We have two facility-services customers waiting for a full-size, two-legged humanoid that can walk the floors of ordinary offices, do inspection rounds and help with light housework. They need real units to try, and we're a start-up, so I want 40 built in the first year at no more than about €60,000 each to make. A small machine and prototype shop will build them. There's no money for moulds, and their largest printer takes 130 x 80 x 165 mm.

It should be as tall as an adult, between 1.5 and 1.9 m, and get through an 800 mm doorway with its arms down. Keep it under 70 kg so that two people can lift it. The motion software is planned around 30 driven axes in the body plus two five-fingered hands. Each hand has to carry 3 kg, also with the arm stretched out, and the fingertips should reach at least 600 mm from the shoulder. It'll work indoors on dry, level floors. People will stand next to it, so I want smooth bodywork all round, in our white, black and purple.

The customers already have chargers for 46.8 V lithium packs, so use that voltage and let it charge without taking anything off. Plan for 1.8 hours of mixed work on a charge at an average of 380 W. Someone standing behind it must be able to hit a stop button, and if the power goes, the arms mustn't swing down on anybody.

**Design reasoning**

**1. What the joints must hold**

I size for 60 kg of robot and 6 kg in the hands. With a 370 mm thigh, a 415 mm shin and the ankle 135 mm above the floor, four cases govern:

- Crouching with the thigh 22° forward, the knee lies 370 x sin 22° = 139 mm ahead of the hip. On two legs, each knee holds 28 kg x 9.81 x 0.139 = 38 N m. On one leg it's 61 kg x 9.81 x 0.139 = 83 N m.
- Standing on one leg with the pelvis level, hip roll holds up to 66 x 9.81 x 0.141 = 91 N m.
- With all the weight at the front of the flat sole, the ankle holds 66 x 9.81 x 0.116 = 75 N m.
- A 3 kg load in the palm, 581 mm from the shoulder, gives 17 N m. The arm's own weight adds an estimated 12, so the shoulder holds about 29 N m.

**2. Sharing out thirty axes**

Each leg gets six: hip pitch, roll and yaw, the knee, and ankle pitch and roll. Each arm gets seven: three at the shoulder, the elbow and three at the wrist. Waist and neck take two each. A pitch axis in the waist would cost an arm or leg axis, and the hips can already bow the body, so the waist only turns and rolls.

**3. Hips that set the width**

The hip pitch drives are 104 mm across and 78 long. They lie back to back on one line, 2 mm apart. Staggering them would narrow the hips, but it would put the left and right axes at least 104 mm out of line. Instead, the link under each hip steps the leg 29 mm inwards, so the legs stand 224 mm apart.

That link is worked hard. At the peak hip torque of 220 N m a 51 x 8 mm foot would see 220,000 / (51 x 8² / 6) = 404 MPa, against about 420 for yield in a 70 mm block of 7075. The foot is therefore 12 mm thick, which gives 220,000 / (51 x 12² / 6) = 180 MPa. Its root corner is still drawn sharp, 1 mm from a screw's countersink; a fillet and the fatigue strength there have to be worked out. At 12 mm the foot would meet the hip pitch drive when the leg rolls 17.7° inwards, so the controller stops the leg at 16°; standing on one leg takes about 9°.

**4. A knee driven from the thigh**

A drive on the knee axis is simplest, but it puts about 2 kg at 370 mm from the hip. Moved up to 226 mm, its inertia about the hip falls from 0.27 to 0.10 kg m². A 45 mm crank and a parallel link then turn the shin one to one.

The price is a lever that changes with angle: 45 mm at best, but 15 mm with the leg straight and 19 mm at 135°. Near both ends the controller therefore holds the knee to its rated 75 N m. In mid-travel the link's pull at peak torque is 250 / 0.045 = 5.6 kN, or 87 MPa across its eye; towards the ends the controller lowers the torque limit with the lever to keep it there. The 12 mm pin sees about 165 MPa in bending.

**5. Two motors sharing each ankle**

One drive per axis at the ankle would hang the weight of both at the end of the leg. I put two equal drives in the shin, each pulling a rod fixed 38 mm behind the ankle and 20 mm to one side. Together they pitch the foot; against each other they roll it. With the foot square, pitch gets 2 x 38/45 x 21 = 35 N m rated and 108 peak; roll gets 19 and 57. The 75 N m case is thus for moments only.

The upper drive's rod must bow round the lower drive. At 1.42 kN and about 21.5 mm of bow, the 10 mm rod sees some 330 MPa, close to the 340 or so at which normalised C45 yields. It's therefore made of quenched and tempered 42CrMo4, which yields at about 900. Fatigue at its threads and in the knee link's eye is still to be calculated. Towards the ends of pitch the crank's lever shortens and the pull grows, so the controller holds peak torque back there.

**6. One drive construction in three diameters**

The 22 large joints share one build: crossed roller bearing, reducer, the link's own ring, bearing shield, frameless motor, board and cap. One ring of screws clamps it from bearing to motor housing. Finished actuators would save work, but they'd add housings beside the links and probably take the largest share of €60,000.

- Hip pitch, hip roll and knees: 104 mm, planetary 25:1. The motor gives 3.3 x 25 = 82.5 N m before losses, rated 75.
- Hip yaw and ankles: 84 mm, planetary 25:1 and 16:1.
- Waist: 84 mm, strain wave 100:1, rated 52 N m.
- Shoulders and elbows: 72 mm, strain wave 80:1, rated 29 N m.

Legs take planetary gears because landing shocks must be able to turn the motor. At 100:1 the foot would feel 16 times the rotor inertia that it does at 25:1. Arms and waist need little backlash more.

Wrists and neck use eight bought 40 mm servos, since these small axes don't repay a fourth drive size. Each hand has six bought worm drives: one a finger and two for the thumb.

**7. Arms that stay up, and a stop**

Spring-applied brakes sit in the shoulders, elbows and waist. An arm brake holds 0.6 x 80 = 48 N m, against the 29 needed. The legs have none: a brake lengthens a drive by about 10 mm, and the hip drives have only 2 mm between them. The stop button in the back cuts the enable signal to the joint drivers, the small servos and the hands' supplies.

**8. Power and cables**

1.8 h x 380 W = 684 Wh, so an 800 Wh pack keeps 14% in reserve. It sits in the back, with its switch and charging socket showing through the cover. Four harnesses run from driver to driver. At most axes they pass through an 8 mm hollow shaft, where they twist instead of bending; at the knee and ankle they go round the joint.

**9. Frames and skin without tooling**

Castings need patterns, so links are milled from plate and block: 7075 for pelvis and legs, 6061 for most of the torso and arms.

For the skin, sixty moulds at a rough €5,000 would add €7,500 to each robot. Printed resin needs none. Walls are 2.4 mm with 0.5 mm seams. Covers too large for the printer are split, bonded, filled and painted as one. Coloured trim is bonded into windows, which avoids masking.

**How the pieces are made**

- Milled links: inside corners of 7.5 mm or more where a 14 mm cutter must pass; dowels or pilots at most loaded joints; outer edges broken by 0.5 mm, on the foot yoke and frames too.
- Turned housings, shields, shafts and hubs: spigots centre each piece on the next.
- Knee and link pins, ankle crosses, rods: steel, blackened.
- Covers: resin, many with hollow posts for M3 screws. Before painting, thin slivers are sanded back to where they're 1 mm thick, and the edges are rounded.
- Finger segments: filament-printed PETG.
- Sole pads: laser-cut rubber.

**Order of assembly and service**

1. Close each motor with its shield, then clamp it into its link with reducer and bearing.
2. Build the pelvis and waist link.
3. Press the ankle's roll pin with a forked anvil through two 11 x 6 mm slots in the foot yoke. Without them the force would pass through the rear bearing's balls.
4. Join foot, shin and thigh, cover the shins and hang the legs, then cover hips, pelvis and thighs.
5. Add torso and head, threading cables as joints close. Two M6 threads in the top plate take lifting eyes while the covers are off.
6. Fit the torso's covers and battery, then the arms: the shoulder sockets are closed rings and can't go on later. For service, most covers unscrew from outside, but the chest and belly panel are screwed from behind, inside the torso; the ear and elbow discs peel off to bare screws.

**Check against the brief**

- Height: met, 1,710 mm of at most 1,900.
- Doorway: met at a standstill. It's 490 mm over the shoulders and about 670 at the hands, with the arms held 12° out to clear the hips. That leaves 65 mm a side, and the gait must keep its sway within it, which is to be tested.
- Smooth bodywork in three colours: missed. The colours are there, and the forearms have countersunk screws that lie below the skin, where cap heads would stand up to 1.8 mm proud. But moving joints keep open gaps, which could catch fingers. Elastic sleeves must close them; their cut and their fastening at each joint have to be worked out. Whether the sleeves follow every joint's full travel and leave the drives cool enough is to be tested.
- Under 70 kg: not shown. I aimed at 55 kg, but the pieces add up to nearer 60, and the reserve supply, wrist brakes, stops and sleeves come on top. Their weight, and what it adds to the joint loads, has to be worked out; to be weighed. It also needs handholds for two people.
- Thirty axes and two five-fingered hands: met.
- Reach: met, 688 mm to the fingertips against 600.
- 3 kg a hand: missed for long holds, otherwise to be tested. At full stretch the shoulder needs 29 of 29 N m, slightly more once the wrists have brakes, and the wrist about 5 of 5, so holding time depends on heat. Stronger drives or a lighter arm, and the fingers' grip, have to be worked out.
- 1.8 h at 380 W: met by calculation while the pack keeps 86% of its capacity; the average draw is to be tested.
- 46.8 V, charging in place: met; the plug and current of the customers' chargers are still to be asked for.
- Stop button: missed. It can be hit from behind, but the legs go limp and the robot falls unless it's held. The button must brake the arms at once, but cut the legs only when the controller has lowered the robot to the floor, or when a timer independent of the controller runs out; that takes a second enable line. Its circuit, the timer's length and the descent have to be worked out, and the descent has to be tested.
- Arms on power loss: missed. Shoulders and elbows hold, but the wrists have no brake and sag, and without leg brakes the whole robot falls unless it's held. A reserve supply must power the same descent, and the wrist servos need brakes; both add weight, and the longer servos need wider wrist brackets and covers. The supply's size and place and the new wrists have to be worked out.
- €60,000: not costed. No moulds, shared drive sizes and bought small servos serve it, but every part has to be priced before release.
- Forty in the first year: not shown; the shop's hours for machining, printing and painting have to be added up.

Two weak spots stay open: hot transistors on the driver boards, whose cooling has to be worked out, and one finger lead in each hand only 4 mm long, which needs a longer way. Another could hurt someone: there are no hard stops, only software limits. Hips, waist, shoulders, elbows and knees must get stops; where each one sits, what it strikes and how it bears the joint's peak torque have to be worked out. Long one-legged stands exceed the rated hip and knee torque, so the controller must limit their length; the limit has to be worked out from the motors' heat. Balance rests wholly on the controller and is to be tested, as are inspection rounds and light housework.

The model that follows doesn't yet have the sleeves, the handholds, the fillets under the hips, the stronger drives or lighter arms, the longer finger leads, the second enable line with its timer, the reserve supply, the wrist brakes or the stops. All of them hold up its release.

design.py (build123d, millimetres) builds the pieces and their assembly, and ends with product, the parts list, where each made piece names the folder of its shop programs. Its other words: bodies: what moves as one, the first standing still; joins: how the copies of a body hold; joints: a tree, each at 0 in the pose drawn; loops: pins that close a linkage; couples: gears, screws, belts and cables; cables: drawn only; order: each copy with the way it comes from, and how far; show: about six seconds of the product at work; yearly: how many are made in a year; spec: the ratings, loads, sizes and flows of such a product; drives: what moves each axis; tools: tool points with their payload; balances: it walks, flies, swims or balances. Part 1 of 5:

FILE: design.py
"""Full-size biped humanoid: 30 body axes and two five-fingered hands."""
import math
from bisect import bisect
from collections import defaultdict, namedtuple
from contextlib import contextmanager, nullcontext
from functools import cache, partial
from itertools import accumulate

from build123d import *


# ---------------------------------------------------------------- Skeleton
# Each link has its own frame at its joint: x forward, y to the robot's left, z up the link.
RIGHT, LEFT = -1, 1
THIGH, SHIN, ANKLE = 370, 415, 135
HIP_FACE, HIP_Y, LEG_Y = 79, 141, 112  # hip pitch output, hip roll axis and leg, from the middle
HIP_YAW_Z = -84
WAIST_X, WAIST_YAW_Z, WAIST_ROLL_Z = 16, 134, 190
SHOULDER_X, SHOULDER_Z = -16, 475
SHOULDER_FACE, SHOULDER_Y = 109, 186  # shoulder pitch output and roll axis
ARM_YAW_Z, UPPER_ARM, TWIST_Z, WRIST, WRIST_STEP = -52, 275, -98, 166, 70
NECK_Z, NOD = 555, 50

LEAN = 2
POSE = {"hip pitch": (33.5, -23), "hip roll": (0, 0), "hip yaw": (0, 0), "knee": (15, 9), "ankle pitch": (3, 4), "ankle roll": (0, 0),
        "shoulder pitch": (-28, 17.5), "shoulder roll": (5, 5), "arm yaw": (0, 0), "elbow": (14, 31), "forearm twist": (0, 10),
        "wrist pitch": (4, -3), "wrist bend": (0, -4), "finger": (10, 25), "thumb swing": (65, 70), "thumb": (-16, -26),
        "waist yaw": -12, "waist roll": 0, "neck yaw": 6, "neck pitch": 0}
HIP_HEIGHT = 869.4
RANGE = {"hip pitch": (-80, 90), "hip roll": (-16, 45), "hip yaw": (-45, 45), "knee": (0, 135), "ankle pitch": (-45, 30), "ankle roll": (-20, 20),
         "shoulder pitch": (-60, 170), "shoulder roll": (-10, 130), "arm yaw": (-90, 90), "elbow": (0, 130), "forearm twist": (-90, 90),
         "wrist pitch": (-45, 45), "wrist bend": (-45, 45), "finger": (0, 80), "thumb swing": (0, 90), "thumb": (-65, 5),
         "waist yaw": (-90, 90), "waist roll": (-20, 20), "neck yaw": (-70, 70), "neck pitch": (-30, 30)}
# The controller keeps to these ranges and keeps the limbs apart; there are no stops. At its upper end the thumb's pad presses on the fingers.

# ---------------------------------------------------------------- Fasteners and fits
PITCH = {2: 0.4, 2.5: 0.45, 3: 0.5, 4: 0.7, 5: 0.8, 6: 1, 8: 1.25, 10: 1.5, 16: 1}
TAP_DRILL = {2: 1.6, 2.5: 2.05, 3: 2.5, 4: 3.3, 5: 4.2, 6: 5, 8: 6.8}
CLEARANCE = {2: 2.4, 2.5: 2.9, 3: 3.4, 4: 4.5, 5: 5.5, 6: 6.6}  # ISO 273 medium
CAP_HEAD = {2: (3.8, 1.5), 2.5: (4.5, 2), 3: (5.5, 2.5), 4: (7, 3), 5: (8.5, 4), 6: (10, 5)}  # ISO 4762: head, key
SUNK_HEAD = {3: (6.72, 2), 4: (8.96, 2.5), 5: (11.2, 3), 6: (13.44, 4)}  # ISO 10642: head, key
COUNTERBORE = {2: 4.4, 2.5: 5.2, 3: 6.5, 4: 8, 5: 10, 6: 12}
LENGTHS = (5, 6, 8, 10, 12, 16, 20, 25, 30, 35, 40)
SLIP, PLAY = 0.04, 0.14  # off a turned spigot or bonded seat, and off a milled plug or flat
PRESS = 0.02  # interference of a bearing's outer ring or a bush; its inner ring has half
LEAD = 0.5  # lead-in chamfer
RUN = 0.3  # between the fixed and the moving part of a bought unit
FAR = 400

# ---------------------------------------------------------------- Joint drives
# Along a drive's axis z = 0 is the output face and the body lies below it.
# d: outside; bore: stator and reducer seat; gap, stack, winding: motor; bearing, flange, ring: lengths of the output bearing,
# the reducer's flange and the link's ring; inner: the bearing's inner ring; pilot, circle, out: the output face;
# screw, count, length: the screws that draw the drive together; brake: its length; wave: strain wave gear.
Drive = namedtuple("Drive", "d bore gap stack winding bearing flange ring inner pilot circle out screw count length brake wave")
LARGE = Drive(104, 90, 72, 18, 22, 13, 8, 13, 72, 44, 58, 6, 4, 8, 40, 0, False)
MEDIUM = Drive(84, 70, 54, 14, 18, 12, 6, 12, 54, 30, 42, 5, 4, 6, 35, 0, False)
WAIST = MEDIUM._replace(brake=9.5, wave=True)
SMALL = Drive(72, 60, 38, 10, 15, 10, 5, 10, 45, 26, 36, 4, 3, 6, 30, 9.5, True)
OUT_SCREWS = 6
SHIELD, SPIGOT, PILOT, END_WALL, RIM = 2, 1.5, 2, 6, 3
ROTOR_BEARING = (17, 26, 5)  # 6803
SHAFT_END, SHAFT_FLATS, SHAFT_SHOULDER, SHAFT_BORE = 16, 14.5, 19.5, 11.5
CABLE_TUBE, CABLE_BORE = 10.5, 8
BOARD_D, BOARD_HOLE, BOARD_T, BOARD_CIRCLE, BOARD_RECESS = 64, 17, 1.6, 58, 53
CAP_D, CAP_H, CAP_WALL = 69, 7.4, 1.2
LEAD_CIRCLE, LEAD_HOLE = 49, 5.8  # where the leads of motor and brake pass the end wall
THERMAL_PAD = (-21, -13, -13, 13)  # under the bridges, between board and end wall
ROTOR_RING, OUTPUT_RING, RING_T = 23, 15, 2  # encoder magnets
# The bought servo of wrists and neck.
SERVO_D, SERVO_L, SERVO_HORN, SERVO_BORE, SERVO_FRONT, SERVO_REAR = 40, 36, 28, 8, 20, 32
SERVO_PLATE, BUSH_D = 4, 10  # a bush lines the hole by which a cable leaves the servo

# ---------------------------------------------------------------- Pelvis, waist, torso, head
PELVIS_BACK, PELVIS_FRONT, TIE_T, TIE_Z = -55, 60, 7, (28, 98)
TIE_SCREWS_Z, DECK_SCREWS_X = (42, 84), (-42, -14, 46)
HIP_LINK_BASE, WAIST_LINK_BASE, SHOULDER_LINK_BASE = 9, 7, 9
SPINE_T, SIDE_BACK, SIDE_Z, TOP_T = 10, -62, (292, 513), 6
SIDE_SCREWS_Z, TOP_SCREWS_X = (306, 380, 432), (-40, 12)
BATTERY_SIZE, BATTERY_Z, BATTERY_EARS_Z, BATTERY_EAR = (104, 160, 140), 294, (308, 412), 6
BATTERY_NOSE, BATTERY_NOSE_X = (-22, 22, 372, 396), -124  # carries the on button and the charging socket
POWER_BOARD_SIZE, POWER_BOARD_Z, POWER_BOARD_HOLES, STANDOFF = (110, 70), 312, (100, 60), 6
HARNESS_PLUGS, HARNESS_ROW, BATTERY_PLUG, COMPUTER_PLUGS, STOP_PLUG, FAN_PLUG = (-33, -11, 11, 33), -28, (-47, 5), ((36, 27), (0, 2)), (47.5, 15), (47.5, -5)
PERCEPTION_SIZE, PERCEPTION_Z, MOTION_SIZE, MOTION_Z = (100, 96, 44), 402, (90, 52, 20), 482
SHELF_Z, SHELF_T, SHELF_X, SHELF_HALF = 45, 6, (-45, 96), 26

# ---------------------------------------------------------------- Leg
ROLL_PLATE, ROLL_BASE, ROLL_BASE_HALF = 12, 12, 25.5
THIGH_TUBE, TUBE_WALL, PLUG, COLLAR = 92, 3.5, 12, 4
THIGH_HALF, KNEE_DRIVE, KNEE_FACE = 12, (16, -226), 24
# The knee's link carries 1.7 kN at rated torque, and three times that with the leg straight: near its ends the knee is held to its rated torque.
CRANK, LEVER_LEAN, KNEE_CRANK_T, LINK_T, LINK_EYE, LINK_PIN = 45, 26, 10, 8, 11, 12
PIN_HEAD, LINK_CLIP = 14, (9, 18.5, 1.1)  # E-clip DIN 6799: groove, outside, thickness
KNEE_PIN, KNEE_BEARING, CHEEK_Y = 22, (20, 37, 9), (22, 34)  # angular contact 7904
KNEE_SCREWS, KNEE_DOWELS = ((9, -40), (9, -58), (47, -21), (47, -58)), ((28, -38), (28, -58))
SHIN_HALF, ANKLE_DRIVES, ANKLE_FACE, ANKLE_CRANK_T = 11, {RIGHT: (16, -112), LEFT: (6, -200)}, 22, 8
ANKLE_BEARING, ANKLE_FLANGE = (12, 24, 6), (26.5, 1.5)  # flanged F6901
ANKLE_LUG, FORK_Y, FORK_LEAN, FORK_SCREWS, FORK_DOWELS = 16.5, (18, 25), 9, (47, 89), (59, 77)
LUG_X, CROSS_D, CROSS_FLATS, SLEEVE_D = 17, 26, 21, 15
YOKE_SEAT_FLOOR = -LUG_X - 6.5
ANVIL_WAY, ANVIL_WAY_Z = (11, 6), 8.5  # two slots, over and under the ball studs' thread: width, height; from the roll axis
ANCHOR_X, ANCHOR_HALF, BALL_STAND, BALL_D, STUD_THREAD = -38, 10, 10, 14, 8
ROD_D, ROD_BEND, ROD_BEND_R, ROD_START, ROD_END_L, ROD_THREAD = 10, (14, 6), 60, 17, 32, 25
SOLE_T, FOOT_PLATE_T, LOAD_CELL, LOAD_CELLS_X = 6, 6, (16, 4), (-58, 68)
YOKE_SCREWS = ((-28, 9), (-28, -9), (34, 9), (34, -9))
SHOE_SCREWS = ((-66, 20), (-66, -20), (60, 34), (60, -34))
HEEL_PAD = ((-86, -24, 20), (-50, -38, 40), (-2, -41, 6), (-2, 41, 6), (-50, 38, 40), (-86, 24, 20))
FORE_PAD = ((42, -44, 6), (116, -44, 14), (116, 44, 14), (42, 44, 6))
FOOT_PLATE = ((-79, -22, 14), (-45, -33, 40), (50, -41, 60), (116, -41, 14), (116, 41, 14), (50, 41, 60), (-45, 33, 40), (-79, 22, 14))
TOE_X, TOE_RISE, TOE_HALF, TOE_T, TOE_SCREWS = (82, 116, 172), 10, 20, 12, ((107, 11), (107, -11))  # the block that the foot rolls off on
TOE_PAD = ((6, -43, 4), (28, -40, 40), (57, -26, 12), (57, 26, 12), (28, 40, 40), (6, 43, 4))

# ---------------------------------------------------------------- Arm and hand
ARM_PLATE, ARM_BASE, ARM_BASE_HALF, ARM_TUBE = 9, 9, 29, 80
ELBOW_FACE, ELBOW_PLATE, FOREARM_HALF, FOREARM_BASE, TWIST_BASE = 32, 9, 16, 6, 5
KNUCKLE_Z, FINGERS_X, FINGER_W, FINGER_T = -92, (-31, -13, 5, 23), 17, 15
FINGER_DRIVE, FINGER_DRIVE_SCREWS, KNUCKLE_KEY, FINGER_PIN = (10, 13, 48), (18, 38), 4, 3
FINGER_PIN_SEAT, FINGER_PIN_BORE, TENDON_R = 3.1, 3.2, 6.75
PROXIMAL, LITTLE_PROXIMAL, THUMB_PROXIMAL = 43, 30, 22
THUMB_AXIS, THUMB_REACH, THUMB_KNUCKLE = (22, -35), 24, -46

# ---------------------------------------------------------------- Skin
# A row is (place along the link, back, front, half width, fullness in front, fullness behind
WALL, SEAM, BOND = 2.4, 0.25, 0.05
POST_D, POST_FLOOR = 10, 3
SOCKET_Y, LAP = 104, WALL + 1.2
# A cover that is larger than the resin printer's vat is printed in sections, which are bonded, filled and painted as one. They meet here
VISOR, BREAST_HALF, CHEST_JOINTS, UPPER_BACK_HALF, LOWER_BACK_HALF, BACK_JOINT = (28, 106), 55, (384, 495), 48, 54, 425
SOCKET_JOINT, PANEL_JOINT, BELLY_JOINTS, PELVIS_JOINTS = 420, 276, (-35, 40), (-20, 54)
THIGH_JOINT, SHIN_JOINTS, CALF_JOINT, SHOE_JOINT = -167, (-290, -182), -168, 22
HEAD_ROWS = ((-54, 44, 96, 16, 2, 2, 66), (-42, 10, 101, 32, 2, 2.2, 46), (-16, -32, 110, 54, 1.9, 2.4, 24), (11, -60, 121, 67, 1.9, 2.4, 16),
             (42, -80, 127, 76, 2, 2.3, 12), (76, -86, 128, 78, 2.1, 2.3, 12), (117, -77, 115, 73, 2.1, 2.2, 13), (150, -61, 92, 60, 2.1, 2.1, 14),
             (172, -40, 64, 41, 2, 2, 14), (182, -17, 41, 23, 2, 2, 13), (185, 8, 18, 4, 2, 2, 13))
NAPE_ROWS = ((-4, -49, 50, 44, 2.4, 2.4, 0), (12, -51, 50, 47, 2.4, 2.4, 0), (34, -55, 50, 52, 2.4, 2.4, 0), (62, -72, 50, 62, 2.3, 2.3, 0), (76, -76, 50, 65, 2.3, 2.3, 0))
NECK_ROWS = ((-36, -42, 42, 40, 2.1, 2.1, 0), (0, -42, 42, 37, 2.2, 2.2, 0), (30, -41, 41, 35, 2.3, 2.3, 0), (62, -39, 39, 34, 2.4, 2.4, 0))
TORSO_ROWS = ((164, -70, 80, 68, 2.8, 3, 0), (198, -72, 110, 76, 2.4, 3, 0), (230, -77, 128, 89, 2.2, 3, 0), (260, -93, 140, 105, 2.1, 3, -4),
              (288, -107, 149, 115, 2, 3.2, -8), (315, -117, 155, 122, 2, 3.2, -10), (345, -123, 158, 128, 2, 3, -12), (378, -126, 151, 133, 2.1, 3, -14),
              (412, -126, 138, 135, 2.2, 3, -16), (447, -122, 118, 135, 2.4, 3, -18), (482, -114, 95, 133, 2.5, 3, -18), (512, -104, 75, 126, 2.6, 3, -18),
              (530, -97, 60, 110, 2.5, 2.8, -18), (541, -93, 54, 82, 2.4, 2.6, -16), (554, -89, 51, 65, 2.3, 2.5, -14), (590, -78, 50, 57, 2.2, 2.4, -10))
WAIST_ROWS = ((130, -61, 64, 49, 2.8, 4, 0), (150, -62, 65, 50, 2.8, 4.4, 0), (176, -62, 68, 51, 2.8, 4.4, 0), (212, -62, 68, 51, 2.8, 4.4, 0))
PELVIS_ROWS = ((-60, -24, 24, 62, 3, 3, 0), (-50, -50, 46, 74, 3, 3, 0), (-28, -76, 68, 92, 2.8, 2.8, 0), (8, -95, 94, 122, 2.1, 2.6, -6), (45, -101, 107, 150, 1.9, 2.5, -8),
               (80, -97, 100, 158, 2, 2.5, -6), (99, -90, 92, 146, 2.1, 2.5, -3), (112, -83, 81, 120, 2.3, 2.5, 0), (124, -75, 78, 90, 2.4, 2.5, 4), (133, -66, 76, 66, 2.4, 2.5, 8))
THIGH_ROWS = ((-336, -44, 68, 57, 3.9, 3.6, 10), (-300, -44, 72, 58, 3.9, 3.5, 10), (-270, -47, 76, 60, 3.9, 3.4, 10), (-222, -56, 84, 62, 3.7, 3.3, 10),
              (-162, -63, 94, 63, 2.7, 2.8, 10), (-108, -65, 96, 62, 2.2, 2.6, 10), (-62, -54, 92, 58, 2.1, 2.4, 12), (-24, -40, 80, 50, 2.1, 2.3, 14))
SHIN_ROWS = ((-452, -62, 33, 37, 3, 4, -8), (-402, -64, 38, 38, 3, 4, -8), (-350, -66, 36, 39, 3.2, 4, -10), (-305, -68, 41, 44, 2.9, 4, -12), (-258, -70, 50, 53, 2.9, 3.6, -8),
             (-200, -74, 68, 58, 3, 3.3, 2), (-160, -75, 78, 59, 2.8, 3, 8), (-122, -66, 88, 58, 2.5, 3.2, 12), (-90, -56, 93, 56, 2.3, 3.3, 16), (-56, -42, 95, 53, 2.2, 2.8, 20),
             (-16, -30, 93, 50, 2.2, 2.5, 24), (24, -20, 84, 46, 2.2, 2.5, 26), (52, -10, 70, 40, 2.2, 2.5, 28))
# The shoe's rows run from heel to toe: (x, bottom, top, half width, fullness above, below, widest line).
SHOE_ROWS = ((-89, -138, -100, 10, 2.6, 4, -122), (-84, -146, -62, 25, 3, 5, -121), (-72, -150, -46, 36, 3.6, 6, -120), (-35, -150, -42, 42, 3.6, 6, -120), (20, -150, -40, 45, 2.8, 6, -120),
             (60, -148, -50, 49, 2.3, 6, -119), (100, -139, -63, 50, 2.3, 6, -117), (135, -131, -75, 46, 2.4, 5, -113), (165, -121, -81, 35, 2.5, 4, -107), (181, -114, -94, 19, 2.3, 3, -106),
             (186, -109, -103, 6, 2, 2, -106))
SHOULDER_ROWS = ((-92, -46, 46, 47, 2.2, 2.2, 0), (-60, -51, 51, 50, 2.3, 2.3, 0), (-36, -61, 61, 53, 2.5, 2.5, 0), (-10, -68, 68, 55, 2.6, 2.6, 0), (20, -67, 67, 52, 2.6, 2.6, 0), (39, -59, 59, 42, 2.6, 2.6, 0),
                 (51, -42, 42, 27, 2.4, 2.4, 0), (56, -16, 16, 8, 2, 2, 0))
UPPER_ARM_ROWS = ((-244, -35, 26, 25, 3, 3, -4), (-222, -39, 30, 26, 3, 3, -4), (-196, -42, 33, 29, 3, 2.8, -4), (-184, -43, 37, 34, 2.8, 2.5, -3), (-172, -44, 44, 41, 2.6, 2.3, -2),
                  (-137, -44, 45, 44, 2.4, 2.1, 0), (-80, -44, 45, 44, 2.3, 2.1, 0))
FOREARM_ROWS = ((-110, -38, 35, 36, 2.6, 2.6, 0), (-86, -42, 41, 42.5, 2.8, 2.8, 0), (-58, -45, 46, 45.5, 3, 3, 0), (-30, -46, 47, 45.5, 3, 3, 0), (2, -44, 44, 44, 3, 3, 0), (36, -38, 36, 38, 3, 3, 0))
# The wrist's and the hand's rows are measured from the wrist axis that they surround.
WRIST_ROWS = ((-30, -8, 8, 28, 3.5, 3.5, 0), (-23, -19, 19, 28.5, 3.5, 3.5, 0), (-13, -26.5, 26.5, 29, 3.5, 3.5, 0), (0, -29.5, 29.5, 29, 3.5, 3.5, 0), (18, -29.5, 29.5, 29, 3.3, 3.3, 0),
              (40, -32, 32, 32, 2.8, 2.8, 0), (66, -38, 38, 37, 2.6, 2.6, 0))
CUFF_ROWS = ((-44, -37, 34, 21, 3, 3, 0), (-18, -37, 35, 26, 3.4, 3.4, 0), (2, -33, 32, 26.5, 3.5, 3.5, 0), (16, -30, 30, 25, 3.5, 3.5, 0), (25, -29, 29, 17.5, 3.5, 3.5, 0), (30, -28, 28, 7, 3.5, 3.5, 0))
HAND_ROWS = ((-88, -43, 34, 14, 6, 6, 0), (-66, -44, 35, 14.5, 6, 6, 0), (-34, -42, 34, 16, 5, 6, 0))
FINGERTIP_ROWS = ((-42, 2, 5, 2, 2, 2, 3.5), (-40, -1.5, 7, 5, 2.3, 2.3, 3), (-34, -4, 7.5, 7, 2.8, 2.5, 2), (-22, -6.5, 7, 7.8, 3, 2.6, 0), (-8, -6.8, 6.5, 8.2, 3.2, 3, 0))
HAND_Y = -3  # the hand's cover lies this far toward its back

# Edges of the covers, seen from the side (x, z); a third number rounds the corner.
HEAD_EDGE = ((-110, 84), (-76, 62), (-25, 29), (12, 8, 30), (48, -29, 20), (90, -46, 8), (150, -28), (150, 200), (-110, 200))
FACE_EDGE = ((22, 210), (44, 110, 120), (41, 30, 60), (10, -20), (10, -80), (160, -80), (160, 210))
HELMET_HEM = 21
NAPE_EDGE = ((-100, 70), (-100, 4), (-40, 4), (2, 14), (2, 70))
EAR, EAR_D, EAR_Y = (10, 57), 50, 75
CHEST_EDGE = ((-140, 296), (-98, 283), (-52, 265, 60), (-10, 260, 80), (58, 264, 8), (93, 282, 8), (108, 284, 10), (135, 342, 12), (146, 348), (180, 348),
              (180, 505), (66, 516), (50, 529), (11, 560, 60), (-24, 576, 60), (-84, 584), (-140, 584))
CHEST_SEAM = ((-8, 240), (-22, 362), (-22, 600), (190, 600), (190, 240))
ARMHOLE = ((-78, 388, 30), (-50, 362, 30), (2, 362, 40), (29, 388, 30), (55, 450, 8), (30, 496, 40), (8, 514, 20), (-52, 514, 25), (-84, 482, 30), (-90, 430, 40))
BELLY_EDGE = ((-120, 197), (-60, 197), (-20, 178, 60), (76, 171, 20), (170, 186), (170, 354), (140, 354), (104, 292), (56, 272), (-10, 268), (-120, 298))
PANEL_EDGE = ((98, 300), (96, 230, 60), (106, 203, 10), (180, 203), (180, 360), (98, 360))
HIP_ARCH = ((-70, -80), (-79, -5, 60), (-66, 48, 60), (-38, 73, 50), (8, 82, 80), (44, 96, 30), (112, 96), (112, -80))
APRON_X, APRON_HALF = 68, 46.5  # narrows between the raised thighs
THIGH_EDGE = ((-90, -88), (0, -96, 80), (50, -92, 14), (66, -46, 6), (120, -40), (120, -310), (72, -315), (54, -327, 6), (26, -322, 30), (-20, -326, 30), (-90, -330))
THIGH_LIP_CUT = ((16, -30), (-4, -67, 20), (-80, -70), (-80, -30))  # on the left thigh's inner side: it passes under the pelvis
THIGH_SEAM_X, THIGH_CUFF_Z = 16, -278
THIGH_LINES = {1: ((58, -50), (72, -108), (73, -162), (59, -274)), -1: ((-46, -86), (-49, -162), (-36, -226))}
SHIN_EDGE = ((60, 42), (56, -18, 6), (25, -53, 6), (-27, -60), (-100, -60), (-100, -196), (-65, -196), (-50, -240), (-35, -254, 10), (-30, -388), (-14, -408, 14), (-18, -438, 8),
             (0, -446, 16), (21, -433, 14), (30, -407), (120, -407), (120, 42))
GUARD_EDGE = ((10, -26), (60, -120), (130, -120), (130, 60), (10, 60))
CALF_PADS = (((-24, -54), (-47, -96), (-110, -96), (-110, -54)), ((-60, -181), (-35, -250), (-110, -250), (-110, -181)))
SHIN_INSERT = ((20, -145, 2), (51, -133, 2), (57, -158, 2), (38, -223, 4), (21, -232, 4), (3, -211, 2))
SHIN_VENT = ((-2, -50), (4, -50), (-3, -98), (-7, -98))
SHOE_EDGE = ((-100, -129), (110, -129), (120, -122.3), (200, -108.2), (200, -20), (50, -20), (42, -50), (24, -70, 10), (-34, -68, 14), (-50, -52, 10), (-100, -54))
INSTEP_EDGE = ((27, -82, 4), (118, -95, 120), (150, -91, 40), (172, -78), (172, -10), (27, -10))
LOBE_EDGE = ((21, 70), (21, -34), (15, -42), (15, -62), (9, -72), (10, -81, 3), (30, -86, 10), (44, -76, 6), (76, -60), (76, 70))
RAIL_EDGE = ((8.5, 70), (8.5, -24), (15, -42), (21, -34), (21, 70))
CORE_EDGE = ((8, 31), (8, -24), (14.5, -42), (14.5, -62), (8.5, -72), (8.5, -82))
FOREARM_EDGE = ((-60, 30), (-30, 30), (0, 0), (60, -4), (60, -104), (-60, -104))
FOREARM_PLATE = ((-29, -42, 3), (-8, -42, 3), (-11, -100, 3), (-25, -100, 3))
CUFF_EDGE = ((-50, 34), (-50, -34), (14, -40, 10), (50, -10), (50, 34))
# Mostly seen from the front or the back (y, z); the shin's badge and line are seen from the side (x, z).
KNEE_PLATE = ((0, -280), (22, -296), (17, -340), (-17, -340), (-22, -296))
SHIN_BADGE = ((83, -88), (68, -116), (76, -143), (110, -143), (110, -88))
SHIN_LINE = ((22, -234), (30, -250), (60, -262))
KNEE_HOLLOW = ((50, -345), (50, -256, 60), (26, -196, 20), (-26, -196, 20), (-50, -256, 60), (-50, -345))  # takes the calf
ELBOW_HOLLOW = ((32, 20), (32, -62, 14), (18, -92, 12), (-18, -92, 12), (-32, -62, 14), (-32, 20))  # takes the upper arm
ARM_STRIP = ((-70, -80), (-24, -80), (-24, -168), (-33, -199), (-70, -199))
FOREARM_STRIP = ((-70, 40), (-20, 40), (-20, 0), (-34, -20), (-33, -70), (-31, -96), (-70, -96))
WRIST_PLATE = ((-8, 18, 3), (8, 18, 3), (12, 59, 3), (-12, 59, 3))
SHOULDER_FIN = ((48, 40), (45, 0), (50, -39), (90, -39), (90, 40))
HIP_BALL, HIP_CAP_D, KNEE_CAP_D, HUB_D = 67, 88, 74, 50


# ================================================================ Features
WAYS = {"x": Vector(1, 0, 0), "y": Vector(0, 1, 0), "z": Vector(0, 0, 1)}
X, Y, Z = WAYS.values()
PLANES = {"x": Plane.YZ, "y": Plane.XZ, "z": Plane.XY}
HANGING = (Align.CENTER, Align.CENTER, Align.MAX)
STANDING = (Align.CENTER, Align.CENTER, Align.MIN)
CUT, KEEP = Mode.SUBTRACT, Mode.INTERSECT
REARWARD = Rot(180, 0, 0)


def seat(at, way):
    """A place on a face; its z points out of the work, as a screw's does."""
    return Location(Plane(at, x_dir=Y if abs(Vector(way).X) > 0.9 else X, z_dir=way))


def bolt_circle(count, across, start=0.0, z=0.0):
    return [Rot(0, 0, start + 360 * k / count) * Pos(across / 2, 0, z) for k in range(count)]


def polar(radius, angle, centre=(0, 0)):
    return centre[0] + radius * math.cos(math.radians(angle)), centre[1] + radius * math.sin(math.radians(angle))


def outline(*corners, grow=0.0):
    """A polygon; a corner's third number rounds it."""
    with BuildSketch() as sketch:
        Polygon(*[corner[:2] for corner in corners], align=None)
        for u, v, radius in (corner for corner in corners if len(corner) > 2):
            fillet(sketch.vertices().sort_by_distance((u, v, 0))[0], radius)
        if grow:
            offset(amount=grow, kind=Kind.INTERSECTION)
    return sketch.sketch


def symmetric(*corners):
    """The corners of an outline's one half, and their mirror images."""
    return (*corners, *((-corner[0], *corner[1:]) for corner in reversed(corners)))


def box(u0, u1, v0, v1, radius=0.0, grow=0.0):
    return outline(*[(u, v, radius) if radius else (u, v) for u, v in ((u0, v0), (u1, v0), (u1, v1), (u0, v1))], grow=grow)


def disc(d, at=(0, 0)):
    with BuildSketch() as sketch:
        with Locations(at):
            Circle(d / 2)
    return sketch.sketch


def lever(a, ra, b, rb):
    """Two circles and their common tangents."""
    heading = math.degrees(math.atan2(b[1] - a[1], b[0] - a[0]))
    spread = math.degrees(math.acos((ra - rb) / math.dist(a, b)))
    with BuildSketch() as sketch:
        with BuildLine():
            near = ThreePointArc(polar(ra, heading + spread, a), polar(ra, heading + 180, a), polar(ra, heading - spread, a))
            far = ThreePointArc(polar(rb, heading - spread, b), polar(rb, heading, b), polar(rb, heading + spread, b))
            Line(near @ 1, far @ 0)
            Line(far @ 1, near @ 0)
        make_face()
    return sketch.sketch


def slot(a, b, width):
    return lever(a, width / 2, b, width / 2)


def blended(radius, *sketches):
    """The sketches as one, with the cutter's radius in every inside corner."""
    with BuildSketch() as sketch:
        add(sketches)
        face, inside = sketch.face(), []
        for vertex in face.outer_wire().vertices():
            ways = [edge.tangent_at(end) * (1 - 2 * end) for edge in face.outer_wire().edges() for end in (0, 1) if (edge @ end - Vector(vertex)).length < 1e-4]
            if (ways[0] + ways[1]).length > 0.05 and not face.is_inside(Vector(vertex) + (ways[0] + ways[1]).normalized() * 0.1):
                inside.append(vertex)
        fillet(inside, radius)
    return sketch.sketch


def slab(sketch, axis, start=-FAR, end=FAR, mode=Mode.ADD):
    """Extrudes a sketch along x (drawn in y, z), y (drawn in x, z) or z, between two places."""
    start, end = sorted((start, end))
    extrude(Pos(WAYS[axis] * start) * (PLANES[axis] * sketch), amount=end - start, dir=WAYS[axis], mode=mode)


def turned(*profile, mode=Mode.ADD):
    """Revolves a profile of (diameter, z) about z; a third number rounds the corner."""
    revolve(Plane.XZ * outline(*[(corner[0] / 2, *corner[1:]) for corner in profile]), Axis.Z, mode=mode)


def ring(outside, inside, z0, z1):
    slab(disc(outside), "z", z0, z1)
    slab(disc(inside), "z", z0, z1, CUT)


def holes(seats, d, depth):
    with Locations(*seats):
        Cylinder(d / 2, depth, align=HANGING, mode=CUT)


def bore(place, d, depth, mouths=1):
    """A seat with a lead-in at one mouth, or at both."""
    far = ((d, LEAD - depth), (d + 2 * LEAD, -depth)) if mouths > 1 else ((d, -depth),)
    with BuildPart(mode=Mode.PRIVATE) as hole:
        turned((0, 0), (d + 2 * LEAD, 0), (d, -LEAD), *far, (0, -depth))
    add(place * hole.part, mode=CUT)


def tapped(seats, d, depth):
    """Blind threads, with the tap drill's run-out and point below them."""
    drilled, core = depth + 3 * PITCH[d], TAP_DRILL[d]
    with BuildPart(mode=Mode.PRIVATE) as hole:
        turned((0, 0), (d, 0), (d, -depth), (core, -depth), (core, -drilled), (0, -drilled - core / 2 * math.tan(math.radians(20))))
    with Locations(*seats):
        add(hole.part, mode=CUT)


def counterbored(seats, d, grip, sunk):
    """The seats are where the heads bear."""
    holes(seats, CLEARANCE[d], grip)
    holes([place * Pos(0, 0, sunk) for place in seats], COUNTERBORE[d], sunk)


def countersunk(seats, d, grip):
    head, hole = SUNK_HEAD[d][0], CLEARANCE[d]
    with BuildPart(mode=Mode.PRIVATE) as sink:
        turned((0, 0), (head, 0), (hole, (hole - head) / 2), (hole, -grip), (0, -grip))
    with Locations(*seats):
        add(sink.part, mode=CUT)


def below(seats, depth):
    return [place * Pos(0, 0, -depth) for place in seats]


def on(frame, seats):
    return [frame * place for place in seats]


def axis_of(place):
    return place.z_axis.direction


def sided(seats, side):
    """The seats of a left piece, for the right one."""
    flip = lambda vector: Vector(vector.X, side * vector.Y, vector.Z)
    return [seat(flip(place.position), flip(axis_of(place))) for place in seats]


def mirrored(part, about=Plane.XZ):
    with BuildPart() as other:
        add(part)
        mirror(about=about, mode=Mode.REPLACE)
    return other.part


# ================================================================ Sculpted bodies
def section(z, back, front, half, full_front, full_back, mid):
    """The outline across a link: two superellipses that meet on the widest line."""
    edges, fine_steps, spans = [], 200, 10
    for reach, power in ((front - mid, full_front), (back - mid, full_back)):
        turns = [k * math.pi / fine_steps for k in range(fine_steps + 1)]
        fine = [(mid + reach * round(math.sin(t), 12) ** (2 / power), half * math.copysign(abs(math.cos(t)) ** (2 / power), math.cos(t))) for t in turns]
        run = [0, *accumulate(math.dist(a, b) for a, b in zip(fine, fine[1:]))]
        spots = [(bisect(run, s := run[-1] * k / spans) - 1, s) for k in range(1, spans)]
        between = [[p + (q - p) * (s - run[i]) / (run[i + 1] - run[i]) for p, q in zip(fine[i], fine[i + 1])] for i, s in spots]
        ways = [X * (way * math.copysign(run[-1] / spans, reach)) for way in (1, -1)]
        edges.append(Edge.make_spline([Vector(*p, z) for p in (fine[0], *between, fine[-1])], ways, parameters=list(range(spans + 1)), scale=False))
    return Wire(edges)


def even(rows):
    """Rows at even steps, on curves that pass through the given ones and never overshoot them."""
    steps = [math.hypot(b[0] - a[0], max(abs(v - u) for u, v in zip(a[1:4], b[1:4]))) for a, b in zip(rows, rows[1:])]
    rates = [[(v - u) / h for u, v in zip(a, b)] for a, b, h in zip(rows, rows[1:], steps)]
    slopes = [rates[0], *([2 * p * q / (p + q) if p * q > 0 else 0 for p, q in zip(a, b)] for a, b in zip(rates, rates[1:])), rates[-1]]
    out, count = [], round(2.2 * len(rows))
    for i in range(count):
        s, k = i * sum(steps) / (count - 1), 0
        while k < len(steps) - 1 and s > steps[k]:
            s, k = s - steps[k], k + 1
        t, h = s / steps[k], steps[k]
        out.append([(1 + 2 * t) * (1 - t) ** 2 * a + t * (1 - t) ** 2 * h * p + t * t * (3 - 2 * t) * b + t * t * (t - 1) * h * q
                    for a, b, p, q in zip(rows[k], rows[k + 1], slopes[k], slopes[k + 1])])
    return out


def sunk_rows(rows, depth):
    """The rows of the surface that lies depth under the skin (above it, if negative)."""
    rows, out = even(rows), []
    for k, row in enumerate(rows):
        a, b = rows[max(k - 1, 0)], rows[min(k + 1, len(rows) - 1)]
        flares = [way * (b[i] - a[i]) / (b[0] - a[0]) for i, way in ((1, -1), (2, 1), (3, 1))]
        least = min(flares, key=abs) if min(flares) * max(flares) > 0 else 0
        rise = depth * ({0: 1, len(rows) - 1: -1}.get(k) or least / math.hypot(1, least))
        back, front, side = (depth * math.hypot(1, flare) - flare * rise for flare in flares)
        out.append((row[0] + rise, row[1] + back, row[2] - front, row[3] - side, *row[4:]))
    return [out[0], *(row for row in out[1:-1] if out[0][0] + 0.3 < row[0] < out[-1][0] - 0.3), out[-1]]


@cache
def body(rows, depth=0.0):
    """A smooth solid through the rows. The shoe's lies along x, the hand's toward its back."""
    at = {SHOE_ROWS: Plane((0, 0, 0), x_dir=Z, z_dir=X), FINGERTIP_ROWS: Plane((0, 0, 0), x_dir=Y, z_dir=Z), HAND_ROWS: Plane((0, HAND_Y, 0))}.get(rows, Plane.XY)
    return Solid.make_loft([at * section(*row) for row in sunk_rows(rows, depth)])


@cache
def skin(rows, proud=0.0, sunk=0.0):
    """The wall of a cover. Trim stands proud of it; a cover that is lapped by another lies sunk."""
    return body(rows, sunk - proud).cut(body(rows, sunk + WALL))


OPEN = (-2 * FAR, 2 * FAR)


def under(place):
    return OPEN[0], place


def over(place):
    return place, OPEN[1]


def section_of(cover, x=OPEN, y=OPEN, z=OPEN):
    """The part of a cover between these places, less half a bond line at each."""
    (x0, x1), (y0, y1), (z0, z1) = ((low + BOND / 2, high - BOND / 2) for low, high in (x, y, z))
    with BuildPart() as part:
        add(cover)
        slab(box(x0, x1, y0, y1), "z", z0, z1, KEEP)
    return part.part


def groove(rows, z, depth=0.8, width=1.2):
    """A panel line round the link."""
    rows = sunk_rows(rows, depth)
    a, b = next((a, b) for a, b in zip(rows, rows[1:]) if a[0] <= z < b[0])
    root = section(*(u + (v - u) * (z - a[0]) / (b[0] - a[0]) for u, v in zip(a, b)))
    extrude(Face(Wire.make_circle(FAR, Plane.XY.offset(z)), [root]), amount=width, dir=Z, mode=CUT)


def scribe(rows, corners, depth=0.8, width=1.2):
    """A panel line on both sides of the link, drawn as seen from the side."""
    with BuildPart(mode=Mode.PRIVATE) as line:
        with BuildSketch() as band:
            with BuildLine():
                Polyline(*corners)
                offset(amount=width / 2, side=Side.BOTH)
            make_face()
        slab(band.sketch, "y")
        add(body(rows, depth), mode=CUT)
    add(line.part, mode=CUT)


def pillars(rows, seats, d=POST_D, sunk=0.0):
    """Pillars from the frame out to the cover's wall."""
    add([body(rows, sunk + WALL / 2) & Solid.make_cylinder(d / 2, FAR, Plane(place)) for place in seats])


def posts(rows, seats, screw=3, d=POST_D, sunk=0.0):
    """Hollow pillars: the screw goes in from outside and bears on their floor."""
    pillars(rows, seats, d, sunk)
    counterbored(below(seats, -POST_FLOOR), screw, POST_FLOOR, FAR)


def flush_posts(rows, seats):
    """Posts for countersunk screws, where the frame lies close under the skin."""
    pillars(rows, seats)
    countersunk(below(seats, -POST_FLOOR), 3, POST_FLOOR)
    holes(below(seats, -FAR), SUNK_HEAD[3][0] + 0.4, FAR - POST_FLOOR)


def blind_posts(rows, seats, sunk=0.0):
    """Pillars with a bonded insert: the screw comes from inside, through the frame."""
    pillars(rows, seats, POST_D, sunk)
    holes(below(seats, -9), 4 + BOND, 9)


# ================================================================ Places that pieces share
@cache
def levels(drive):
    """Heights along a drive's axis, from the output face down."""
    ring_front = -drive.bearing - drive.flange
    ring_back = ring_front - drive.ring
    mouth = ring_back - SHIELD
    winding = mouth - 1.5
    stack = winding - (drive.winding - drive.stack) / 2
    floor = winding - drive.winding - 0.5 - drive.brake
    board = floor - END_WALL - RIM
    heights = dict(heads=-drive.screw - 1.5, ring_front=ring_front, ring_back=ring_back, gear_back=ring_back + SPIGOT, mouth=mouth, winding=winding, stack=stack,
                   front_bearing=ring_back + SPIGOT - 1 - ROTOR_BEARING[2], floor=floor, wall=floor - END_WALL, board=board, end=board - BOARD_T - CAP_H)
    return namedtuple("Levels", heights)(**heights)


def stack_seats(drive, z=0.0):
    """The screws that draw a drive together."""
    return bolt_circle(drive.count, (drive.d + drive.bore) / 2, 180 / drive.count, z)


def output_seats(drive, z=0.0):
    return bolt_circle(OUT_SCREWS, drive.circle, 0, z)


def board_seats(z=0.0):
    """Three screws, unevenly spaced so that board and cap go on one way only. They face the drive's rear."""
    return [Rot(0, 0, angle) * Pos(BOARD_CIRCLE / 2, 0, z) * Rot(180, 0, 0) for angle in (0, 125, 235)]


def servo_front(z=0.0):
    return bolt_circle(4, SERVO_FRONT, 45, z)


def servo_rear(plate=0.0):
    return on(Pos(0, 0, -SERVO_L) * Rot(180, 0, 0), bolt_circle(4, SERVO_REAR, 45, plate))


def ring_span(drive, face):
    """Where a link's ring lies along the drive's axis, if the output face is at face."""
    return face + levels(drive).ring_back, face + levels(drive).ring_front


def tee_drive(drive, height):
    """The drive in the ring of a tee link; the ring stands in the middle of the base."""
    return seat((drive.ring / 2 - levels(drive).ring_front, 0, height), X)


# Each drive's output face, in the frame of the link that carries its housing.
HIP_PITCH_AT = {side: seat((0, side * HIP_FACE, 0), Y * side) for side in (RIGHT, LEFT)}
WAIST_YAW_AT = Pos(WAIST_X, 0, WAIST_YAW_Z)
HIP_ROLL_AT = tee_drive(LARGE, HIP_Y - HIP_FACE)
WAIST_ROLL_AT = tee_drive(WAIST, WAIST_ROLL_Z - WAIST_YAW_Z)
SHOULDER_ROLL_AT = tee_drive(SMALL, SHOULDER_Y - SHOULDER_FACE)
HIP_ROLL_X, SPINE_X, SHOULDER_ROLL_X = (place.position.X for place in (HIP_ROLL_AT, WAIST_ROLL_AT, SHOULDER_ROLL_AT))
HIP_YAW_AT = Pos(0, 0, HIP_YAW_Z)
KNEE_AT = seat((KNEE_DRIVE[0], KNEE_FACE, KNEE_DRIVE[1]), Y)
ANKLE_AT = {side: seat((x, side * ANKLE_FACE, z), Y * side) for side, (x, z) in ANKLE_DRIVES.items()}
SHOULDER_PITCH_AT = {side: seat((SHOULDER_X, side * SHOULDER_FACE, SHOULDER_Z), Y * side) for side in (RIGHT, LEFT)}
ARM_YAW_AT = Pos(0, 0, ARM_YAW_Z) * Rot(0, 0, 30)
ELBOW_AT = seat((0, ELBOW_FACE, -UPPER_ARM), Y)
TWIST_AT = seat((0, 0, TWIST_Z), -Z)
WRIST_PITCH_AT = seat((0, SERVO_L / 2, 0), Y)
WRIST_BEND_AT = seat((SERVO_L / 2, 0, 0), X)
NECK_YAW_AT = Pos(0, 0, NECK_Z)
NECK_PITCH_AT = seat((0, SERVO_L / 2, 0), Y)

PELVIS_SIDE_Y = ring_span(LARGE, HIP_FACE)
DECK_Z = ring_span(WAIST, WAIST_YAW_Z)
TORSO_SIDE_Y = ring_span(SMALL, SHOULDER_FACE)
SPINE_FRONT = SPINE_X + SPINE_T
THIGH_TUBE_END = HIP_YAW_Z + levels(MEDIUM).end - 2 - PLUG
ARM_TUBE_END = ARM_YAW_Z + levels(SMALL).end - 3 - PLUG
FOOT_PLATE_Z = (SOLE_T - ANKLE, SOLE_T + FOOT_PLATE_T - ANKLE)
BRACKET_Y = (SERVO_L / 2, SERVO_L / 2 + SERVO_PLATE)
PALM_Y = (-FINGER_DRIVE[1] / 2 - SERVO_PLATE, -FINGER_DRIVE[1] / 2)
LEVER_PIN = polar(CRANK, 90 - LEVER_LEAN)
LINK_LENGTH = math.hypot(KNEE_DRIVE[0], KNEE_DRIVE[1] + THIGH)
BALL_Y = ANKLE_FACE + ANKLE_CRANK_T + BALL_STAND
ANCHOR_Y = ANCHOR_HALF + BALL_STAND
ROD_SPAN = {side: math.dist((x - CRANK, BALL_Y, z), (ANCHOR_X, ANCHOR_Y, -SHIN)) for side, (x, z) in ANKLE_DRIVES.items()}


def tube_seats(d, end, angles):
    """Screws through a tube's wall into the frame's plug."""
    return [Rot(0, 0, turn + angle) * seat((d / 2, 0, end + PLUG / 2), X) for turn in (0, 180) for angle in angles]


THIGH_TUBE_SEATS = tube_seats(THIGH_TUBE, THIGH_TUBE_END, (-36, 0, 36))
ARM_TUBE_SEATS = tube_seats(ARM_TUBE, ARM_TUBE_END, (-28, 28))
DECK_SEATS = [Pos(x, side * sum(PELVIS_SIDE_Y) / 2, DECK_Z[1] - 5.5) for side in (RIGHT, LEFT) for x in DECK_SCREWS_X]
TIE_SEATS = [seat((TIE_T, side * sum(PELVIS_SIDE_Y) / 2, z), X) for side in (RIGHT, LEFT) for z in TIE_SCREWS_Z]
TIE_AT = {"front": Pos(PELVIS_FRONT, 0, 0), "back": Pos(PELVIS_BACK, 0, 0) * Rot(0, 0, 180)}
SPINE_SEATS = [seat((SPINE_FRONT - 5.5, side * sum(TORSO_SIDE_Y) / 2, z), X) for side in (RIGHT, LEFT) for z in SIDE_SCREWS_Z]
TOP_SEATS = [Pos(x, side * sum(TORSO_SIDE_Y) / 2, SIDE_Z[1] + TOP_T) for side in (RIGHT, LEFT) for x in TOP_SCREWS_X]
BATTERY_SEATS = [seat((SIDE_BACK, side * sum(TORSO_SIDE_Y) / 2, z), -X) for side in (RIGHT, LEFT) for z in BATTERY_EARS_Z]
YOKE_SEATS = [seat((x, y, FOOT_PLATE_Z[0]), -Z) for x, y in YOKE_SCREWS]
TOE_SEATS = [seat((x, y, FOOT_PLATE_Z[0]), -Z) for x, y in TOE_SCREWS]
TOE_AT = Pos(TOE_X[1], 0, FOOT_PLATE_Z[1]) * Rot(0, -TOE_RISE, 0)
SHOE_SEATS = [seat((x, y, FOOT_PLATE_Z[0]), -Z) for x, y in SHOE_SCREWS]


def corners(size, centre_z, x, way=X):
    """Four places on the spine, size[0] across and size[1] high."""
    return [seat((x, u * size[0] / 2, centre_z + v * size[1] / 2), way) for u in (-1, 1) for v in (-1, 1)]


POWER_BOARD_SEATS = corners(POWER_BOARD_HOLES, POWER_BOARD_Z, SPINE_FRONT)
POWER_BOARD_AT = seat((SPINE_FRONT + STANDOFF, 0, POWER_BOARD_Z), X)
PERCEPTION_SEATS = corners((PERCEPTION_SIZE[0] + 10, PERCEPTION_SIZE[1] - 16), PERCEPTION_Z, SPINE_FRONT)
MOTION_SEATS = corners((MOTION_SIZE[0] + 10, MOTION_SIZE[1] - 16), MOTION_Z, SPINE_FRONT)
DEPTH_CAMERA_SEATS = [seat((SPINE_FRONT, y, 243), X) for y in (-12, 12)]
IMU_Z, HEAD_IMU_X = 40, 26
IMU_SEATS = [seat((TIE_T, y, IMU_Z), X) for y in (-14, 14)]
CAMERA_SEATS = [Pos(58, y, SHELF_Z + SHELF_T) for y in (-16, 16)]
HEAD_IMU_SEATS = [Pos(HEAD_IMU_X, y, SHELF_Z + SHELF_T) for y in (-14, 14)]
FAN_D, FAN_HOLES, HEAD_FAN_X = 40, 32, -14
HEAD_FAN_SEATS = [Pos(HEAD_FAN_X + u * FAN_HOLES / 2, u * FAN_HOLES / 2, SHELF_Z + SHELF_T) for u in (-1, 1)]
CHEST_FAN_AT = seat((SPINE_X, 0, SHOULDER_Z - 8), -X)
CHEST_FAN_SEATS = [CHEST_FAN_AT * Pos(u * FAN_HOLES / 2, u * FAN_HOLES / 2, 0) for u in (-1, 1)]
STOP_AT = seat((-106, 0, 470), -X)
WINDOW_D, WINDOW_T = 14, 2


def windows(rows, sunk, half, z):
    """Two places just under the skin, square to it."""
    hits = [body(rows, sunk).find_intersection_points(Axis((0, y, z), X))[-1] for y in (-half, half)]
    return [Location(Plane(point - normal * (WINDOW_T + 0.3), z_dir=normal)) for point, normal in hits]


def camera_windows():
    return windows(HEAD_ROWS, 0.0, 26, 56)


def depth_windows():
    return windows(TORSO_ROWS, LAP, 14, 252)


# Where each cover meets the frame
FACE_SEATS = [seat((70, y, SHELF_Z), -Z) for y in (-8, 8)]
HELMET_SEATS = [seat((x, SHELF_HALF, SHELF_Z + SHELF_T / 2), Y) for x in (EAR[0] - 9, EAR[0] + 9)]
NAPE_SEATS = [seat((SHELF_X[0], y, SHELF_Z + SHELF_T / 2), -X) for y in (-14, 14)]
NECK_SEATS = [seat((SERVO_D / 2, 0, 3), X)]
CHEST_SEATS = [seat((SPINE_FRONT, y, z), X) for y in (-72, 72) for z in (364, 425)]
BACK_SEATS = [seat((SIDE_BACK, side * sum(TORSO_SIDE_Y) / 2, z), -X) for side in (RIGHT, LEFT) for z in (336, 386)]
SOCKET_SEATS = [seat((x, TORSO_SIDE_Y[1], z), Y) for x, z in ((-48, 402), (8, 402))]
PANEL_SEATS = [seat((SPINE_FRONT, y, 262), X) for y in (-38, 38)]
BELLY_SEATS = [seat((SPINE_X + SPINE_T / 2, 36, z), Y) for z in (226, 242)]
WAIST_SEATS = [seat((0, WAIST.d / 2 + 2, WAIST_ROLL_Z), Y), seat((0, 26, WAIST_YAW_Z + 7), Y)]
PELVIS_SEATS = [seat((TIE_T, y, 64), X) for y in (-32, 32)]
HIP_RING = LARGE.d / 2 + 2
HIP_CAP_SEAT = seat((0, HIP_RING, 0), Y)
HIP_BALL_SEATS = [Rot(angle, 0, 0) * HIP_CAP_SEAT for angle in (45, 90)]
THIGH_TUBE_POSTS = {way: seat((way * THIGH_TUBE / 2, 0, sum(ring_span(MEDIUM, HIP_YAW_Z)) / 2), X * way) for way in (-1, 1)}
THIGH_FRONT_SEATS = [THIGH_TUBE_POSTS[1], seat((36, 0, -296), X)]

THIGH_BACK_SEATS = [THIGH_TUBE_POSTS[-1], *(seat((8, side * THIGH_HALF, -296), Y * side) for side in (RIGHT, LEFT))]
SHIN_SEATS = [seat((52, 6, -174), X), seat((24, 6, -300), X)]
GUARD_SEATS = [seat((62, 0, z), X) for z in (-40, -74)]
CALF_SEATS = [seat((-32, 0, -146), -X), seat((-40, 0, -190), -X)]
LOBE_SEATS = [seat((ARM_BASE_HALF, y, ARM_YAW_Z + ARM_BASE / 2), X) for y in (-10, 10)]
CORE_SEAT = seat((9, 26, ARM_YAW_Z + ARM_BASE / 2), Y)
UPPER_ARM_SEATS = {1: [seat((26, 5, -158), X), seat((18, 5, -206), X)], -1: [seat((-26, y, -214), -X) for y in (0, 12)]}
FOREARM_Y = (-27, ELBOW_FACE + ELBOW_PLATE)
FOREARM_SEATS = {way: [seat((x, y, TWIST_Z + SERVO_L + FOREARM_BASE / 2), Y * math.copysign(1, y)) for y in FOREARM_Y] for way, x in ((1, 13), (-1, -2))}
CONVERTER_SIZE, CONVERTER_AT = (30, 11, 8), Pos(0, FOREARM_Y[0] + 6, TWIST_Z + SERVO_L + FOREARM_BASE)
WRIST_SEATS = [seat((16, -17, z), X) for z in (34, 50)]
CUFF_SEATS = [seat((x, PALM_Y[0], -26), -Y) for x in (-10, 6)]
HAND_BACK_SEATS = [seat((x, PALM_Y[0], -48), -Y) for x in (-22, 14)]
PALM_SEATS = [seat((x, PALM_Y[1], -66), Y) for x in (-22, 14)]


# ================================================================ Covers: head and neck
@cache
def face_shell():
    with BuildPart() as shell:
        add(skin(HEAD_ROWS))
        slab(outline(*HEAD_EDGE), "y", mode=KEEP)
        slab(outline(*FACE_EDGE, grow=-SEAM), "y", mode=KEEP)
        add(body(HEAD_ROWS, WALL / 2) & Solid.make_box(80, 44, 4, Plane((63, -22, SHELF_Z - 4))))  # lug under the shelf
        holes(below(FACE_SEATS, -4), CLEARANCE[3], 4)
        holes(below(camera_windows(), -6), WINDOW_D + 2 * BOND, 10)
    return shell.part


def make_jaw_shell():
    return section_of(face_shell(), z=under(VISOR[0]))


def make_visor():
    return section_of(face_shell(), z=VISOR)


def make_brow_shell():
    return section_of(face_shell(), z=over(VISOR[1]))


@cache
def make_left_helmet_half():
    with BuildPart() as shell:
        add(skin(HEAD_ROWS))
        slab(outline(*HEAD_EDGE), "y", SEAM, FAR, KEEP)
        slab(outline(*FACE_EDGE, grow=SEAM), "y", mode=CUT)
        slab(box(-FAR, FAR, -FAR, HELMET_HEM), "y", mode=CUT)
        slab(disc(HUB_D + 4, EAR), "y", EAR_Y - 3, EAR_Y + 3)
        posts(HEAD_ROWS, HELMET_SEATS)
        slab(disc(EAR_D + 0.4, EAR), "y", EAR_Y, FAR, CUT)
    return shell.part


def make_right_helmet_half():
    return mirrored(make_left_helmet_half())


def make_nape_cover():
    with BuildPart() as shell:
        add(skin(NAPE_ROWS))
        slab(outline(*NAPE_EDGE), "y", mode=KEEP)
        slab(box(-20, 20, 38, 80), "y", mode=CUT)
        posts(NAPE_ROWS, NAPE_SEATS)
        slab(box(-80, -40, 14, 17), "y", -24, 24, CUT)  # air from the head's fan
    return shell.part


def make_neck_cover():
    with BuildPart() as shell:
        add(skin(NECK_ROWS))
        slab(box(SEAM, 60, -30, 52), "y", mode=KEEP)
        posts(NECK_ROWS, NECK_SEATS)
        groove(NECK_ROWS, 36)
        for angle in (-62, -28, 28, 62):
            add((Rot(0, 0, angle) * Solid.make_box(FAR, 3, 32, Plane((0, -1.5, 0.5)))).cut(body(NECK_ROWS, 0.8)), mode=CUT)
    return shell.part


# ================================================================ Covers: torso, waist and pelvis
@cache
def white_torso():
    with BuildPart() as shell:
        add(skin(TORSO_ROWS))
        for side in (RIGHT, LEFT):  # raised rims of the armholes
            with BuildPart() as rim:
                add(body(TORSO_ROWS, -2.5).cut(body(TORSO_ROWS, WALL / 2)))
                slab(outline(*ARMHOLE, grow=7), "y", side * (SOCKET_Y - 14), side * FAR, KEEP)
        slab(outline(*CHEST_EDGE), "y", mode=KEEP)
        for side in (RIGHT, LEFT):
            slab(outline(*ARMHOLE, grow=2 * SEAM), "y", side * (SOCKET_Y - 1), side * FAR, CUT)
    return shell.part


@cache
def chest_shell():
    with BuildPart() as shell:
        add(white_torso())
        slab(outline(*CHEST_SEAM, grow=-SEAM), "y", mode=KEEP)
        blind_posts(TORSO_ROWS, CHEST_SEATS)
        slab(disc(7, (0, 465)), "x", 60, FAR, CUT)  # lets air in
    return shell.part


def make_breastplate():
    return section_of(chest_shell(), y=(-BREAST_HALF, BREAST_HALF), z=under(CHEST_JOINTS[1]))


@cache
def make_left_lower_chest_shell():
    return section_of(chest_shell(), y=over(BREAST_HALF), z=under(CHEST_JOINTS[0]))


def make_right_lower_chest_shell():
    return mirrored(make_left_lower_chest_shell())


@cache
def make_left_upper_chest_shell():
    return section_of(chest_shell(), y=over(BREAST_HALF), z=CHEST_JOINTS)


def make_right_upper_chest_shell():
    return mirrored(make_left_upper_chest_shell())


@cache
def make_left_collar():
    return section_of(chest_shell(), y=over(0), z=over(CHEST_JOINTS[1]))


def make_right_collar():
    return mirrored(make_left_collar())


@cache
def back_shell():
    with BuildPart() as shell:
        add(white_torso())
        slab(outline(*CHEST_SEAM, grow=SEAM), "y", mode=CUT)
        posts(TORSO_ROWS, BACK_SEATS)
        pillars(TORSO_ROWS, below([STOP_AT], 3), 46)  # well for the stop button
        holes([STOP_AT * Pos(0, 0, 40)], 40, 40)
        holes([STOP_AT], 16.4, 3)
        slab(box(*BATTERY_NOSE, 6, grow=1), "x", -FAR, -70, CUT)
        for z in range(500, 525, 8):  # air outlet
            slab(box(-36, 36, z, z + 3), "x", -FAR, -70, CUT)
    return shell.part


def make_upper_back_shell():
    return section_of(back_shell(), y=(-UPPER_BACK_HALF, UPPER_BACK_HALF), z=over(BACK_JOINT))


def make_lower_back_shell():
    return section_of(back_shell(), y=(-LOWER_BACK_HALF, LOWER_BACK_HALF), z=under(BACK_JOINT))


@cache
def make_left_upper_flank():
    return section_of(back_shell(), y=over(UPPER_BACK_HALF), z=over(BACK_JOINT))


def make_right_upper_flank():
    return mirrored(make_left_upper_flank())


@cache
def make_left_lower_flank():
    return section_of(back_shell(), y=over(LOWER_BACK_HALF), z=under(BACK_JOINT))


def make_right_lower_flank():
    return mirrored(make_left_lower_flank())


@cache
def shoulder_socket():
    with BuildPart() as socket:
        add(body(TORSO_ROWS, 1))
        slab(outline(*ARMHOLE), "y", SOCKET_Y, FAR, KEEP)
        slab(outline(*ARMHOLE, grow=-WALL), "y", SOCKET_Y + WALL, FAR, CUT)
        slab(disc(SMALL.d + 2, (SHOULDER_X, SHOULDER_Z)), "y", mode=CUT)
        with Locations(*SOCKET_SEATS):
            Cylinder(POST_D / 2, SOCKET_Y - TORSO_SIDE_Y[1], align=STANDING)
        counterbored(below(SOCKET_SEATS, -POST_FLOOR), 3, POST_FLOOR, FAR)
    return socket.part


@cache
def make_left_upper_socket():
    return section_of(shoulder_socket(), z=over(SOCKET_JOINT))


def make_right_upper_socket():
    return mirrored(make_left_upper_socket())


@cache
def make_left_lower_socket():
    return section_of(shoulder_socket(), z=under(SOCKET_JOINT))


def make_right_lower_socket():
    return mirrored(make_left_lower_socket())


@cache
def black_torso():
    with BuildPart() as shell:
        add(skin(TORSO_ROWS, sunk=LAP))
        slab(outline(*BELLY_EDGE), "y", mode=KEEP)
    return shell.part


@cache
def belly_cover():
    with BuildPart() as shell:
        add(black_torso())
        slab(outline(*PANEL_EDGE, grow=2 * SEAM), "y", mode=CUT)
        slab(box(-FAR, FAR, 0, FAR), "y", SEAM, FAR, KEEP)
        posts(TORSO_ROWS, BELLY_SEATS, sunk=LAP)
        for z in (206, 226, 246):
            groove(TORSO_ROWS, z, LAP + 0.8, 2)
    return shell.part


@cache
def make_left_rear_belly_cover():
    return section_of(belly_cover(), x=under(BELLY_JOINTS[0]))


def make_right_rear_belly_cover():
    return mirrored(make_left_rear_belly_cover())


@cache
def make_left_middle_belly_cover():
    return section_of(belly_cover(), x=BELLY_JOINTS)


def make_right_middle_belly_cover():
    return mirrored(make_left_middle_belly_cover())


@cache
def make_left_front_belly_cover():
    return section_of(belly_cover(), x=over(BELLY_JOINTS[1]))


def make_right_front_belly_cover():
    return mirrored(make_left_front_belly_cover())


@cache
def belly_panel():
    with BuildPart() as shell:
        add(black_torso())
        slab(outline(*PANEL_EDGE), "y", mode=KEEP)
        blind_posts(TORSO_ROWS, PANEL_SEATS, LAP)
        holes(below(depth_windows(), -6), WINDOW_D + 2 * BOND, 10)
    return shell.part
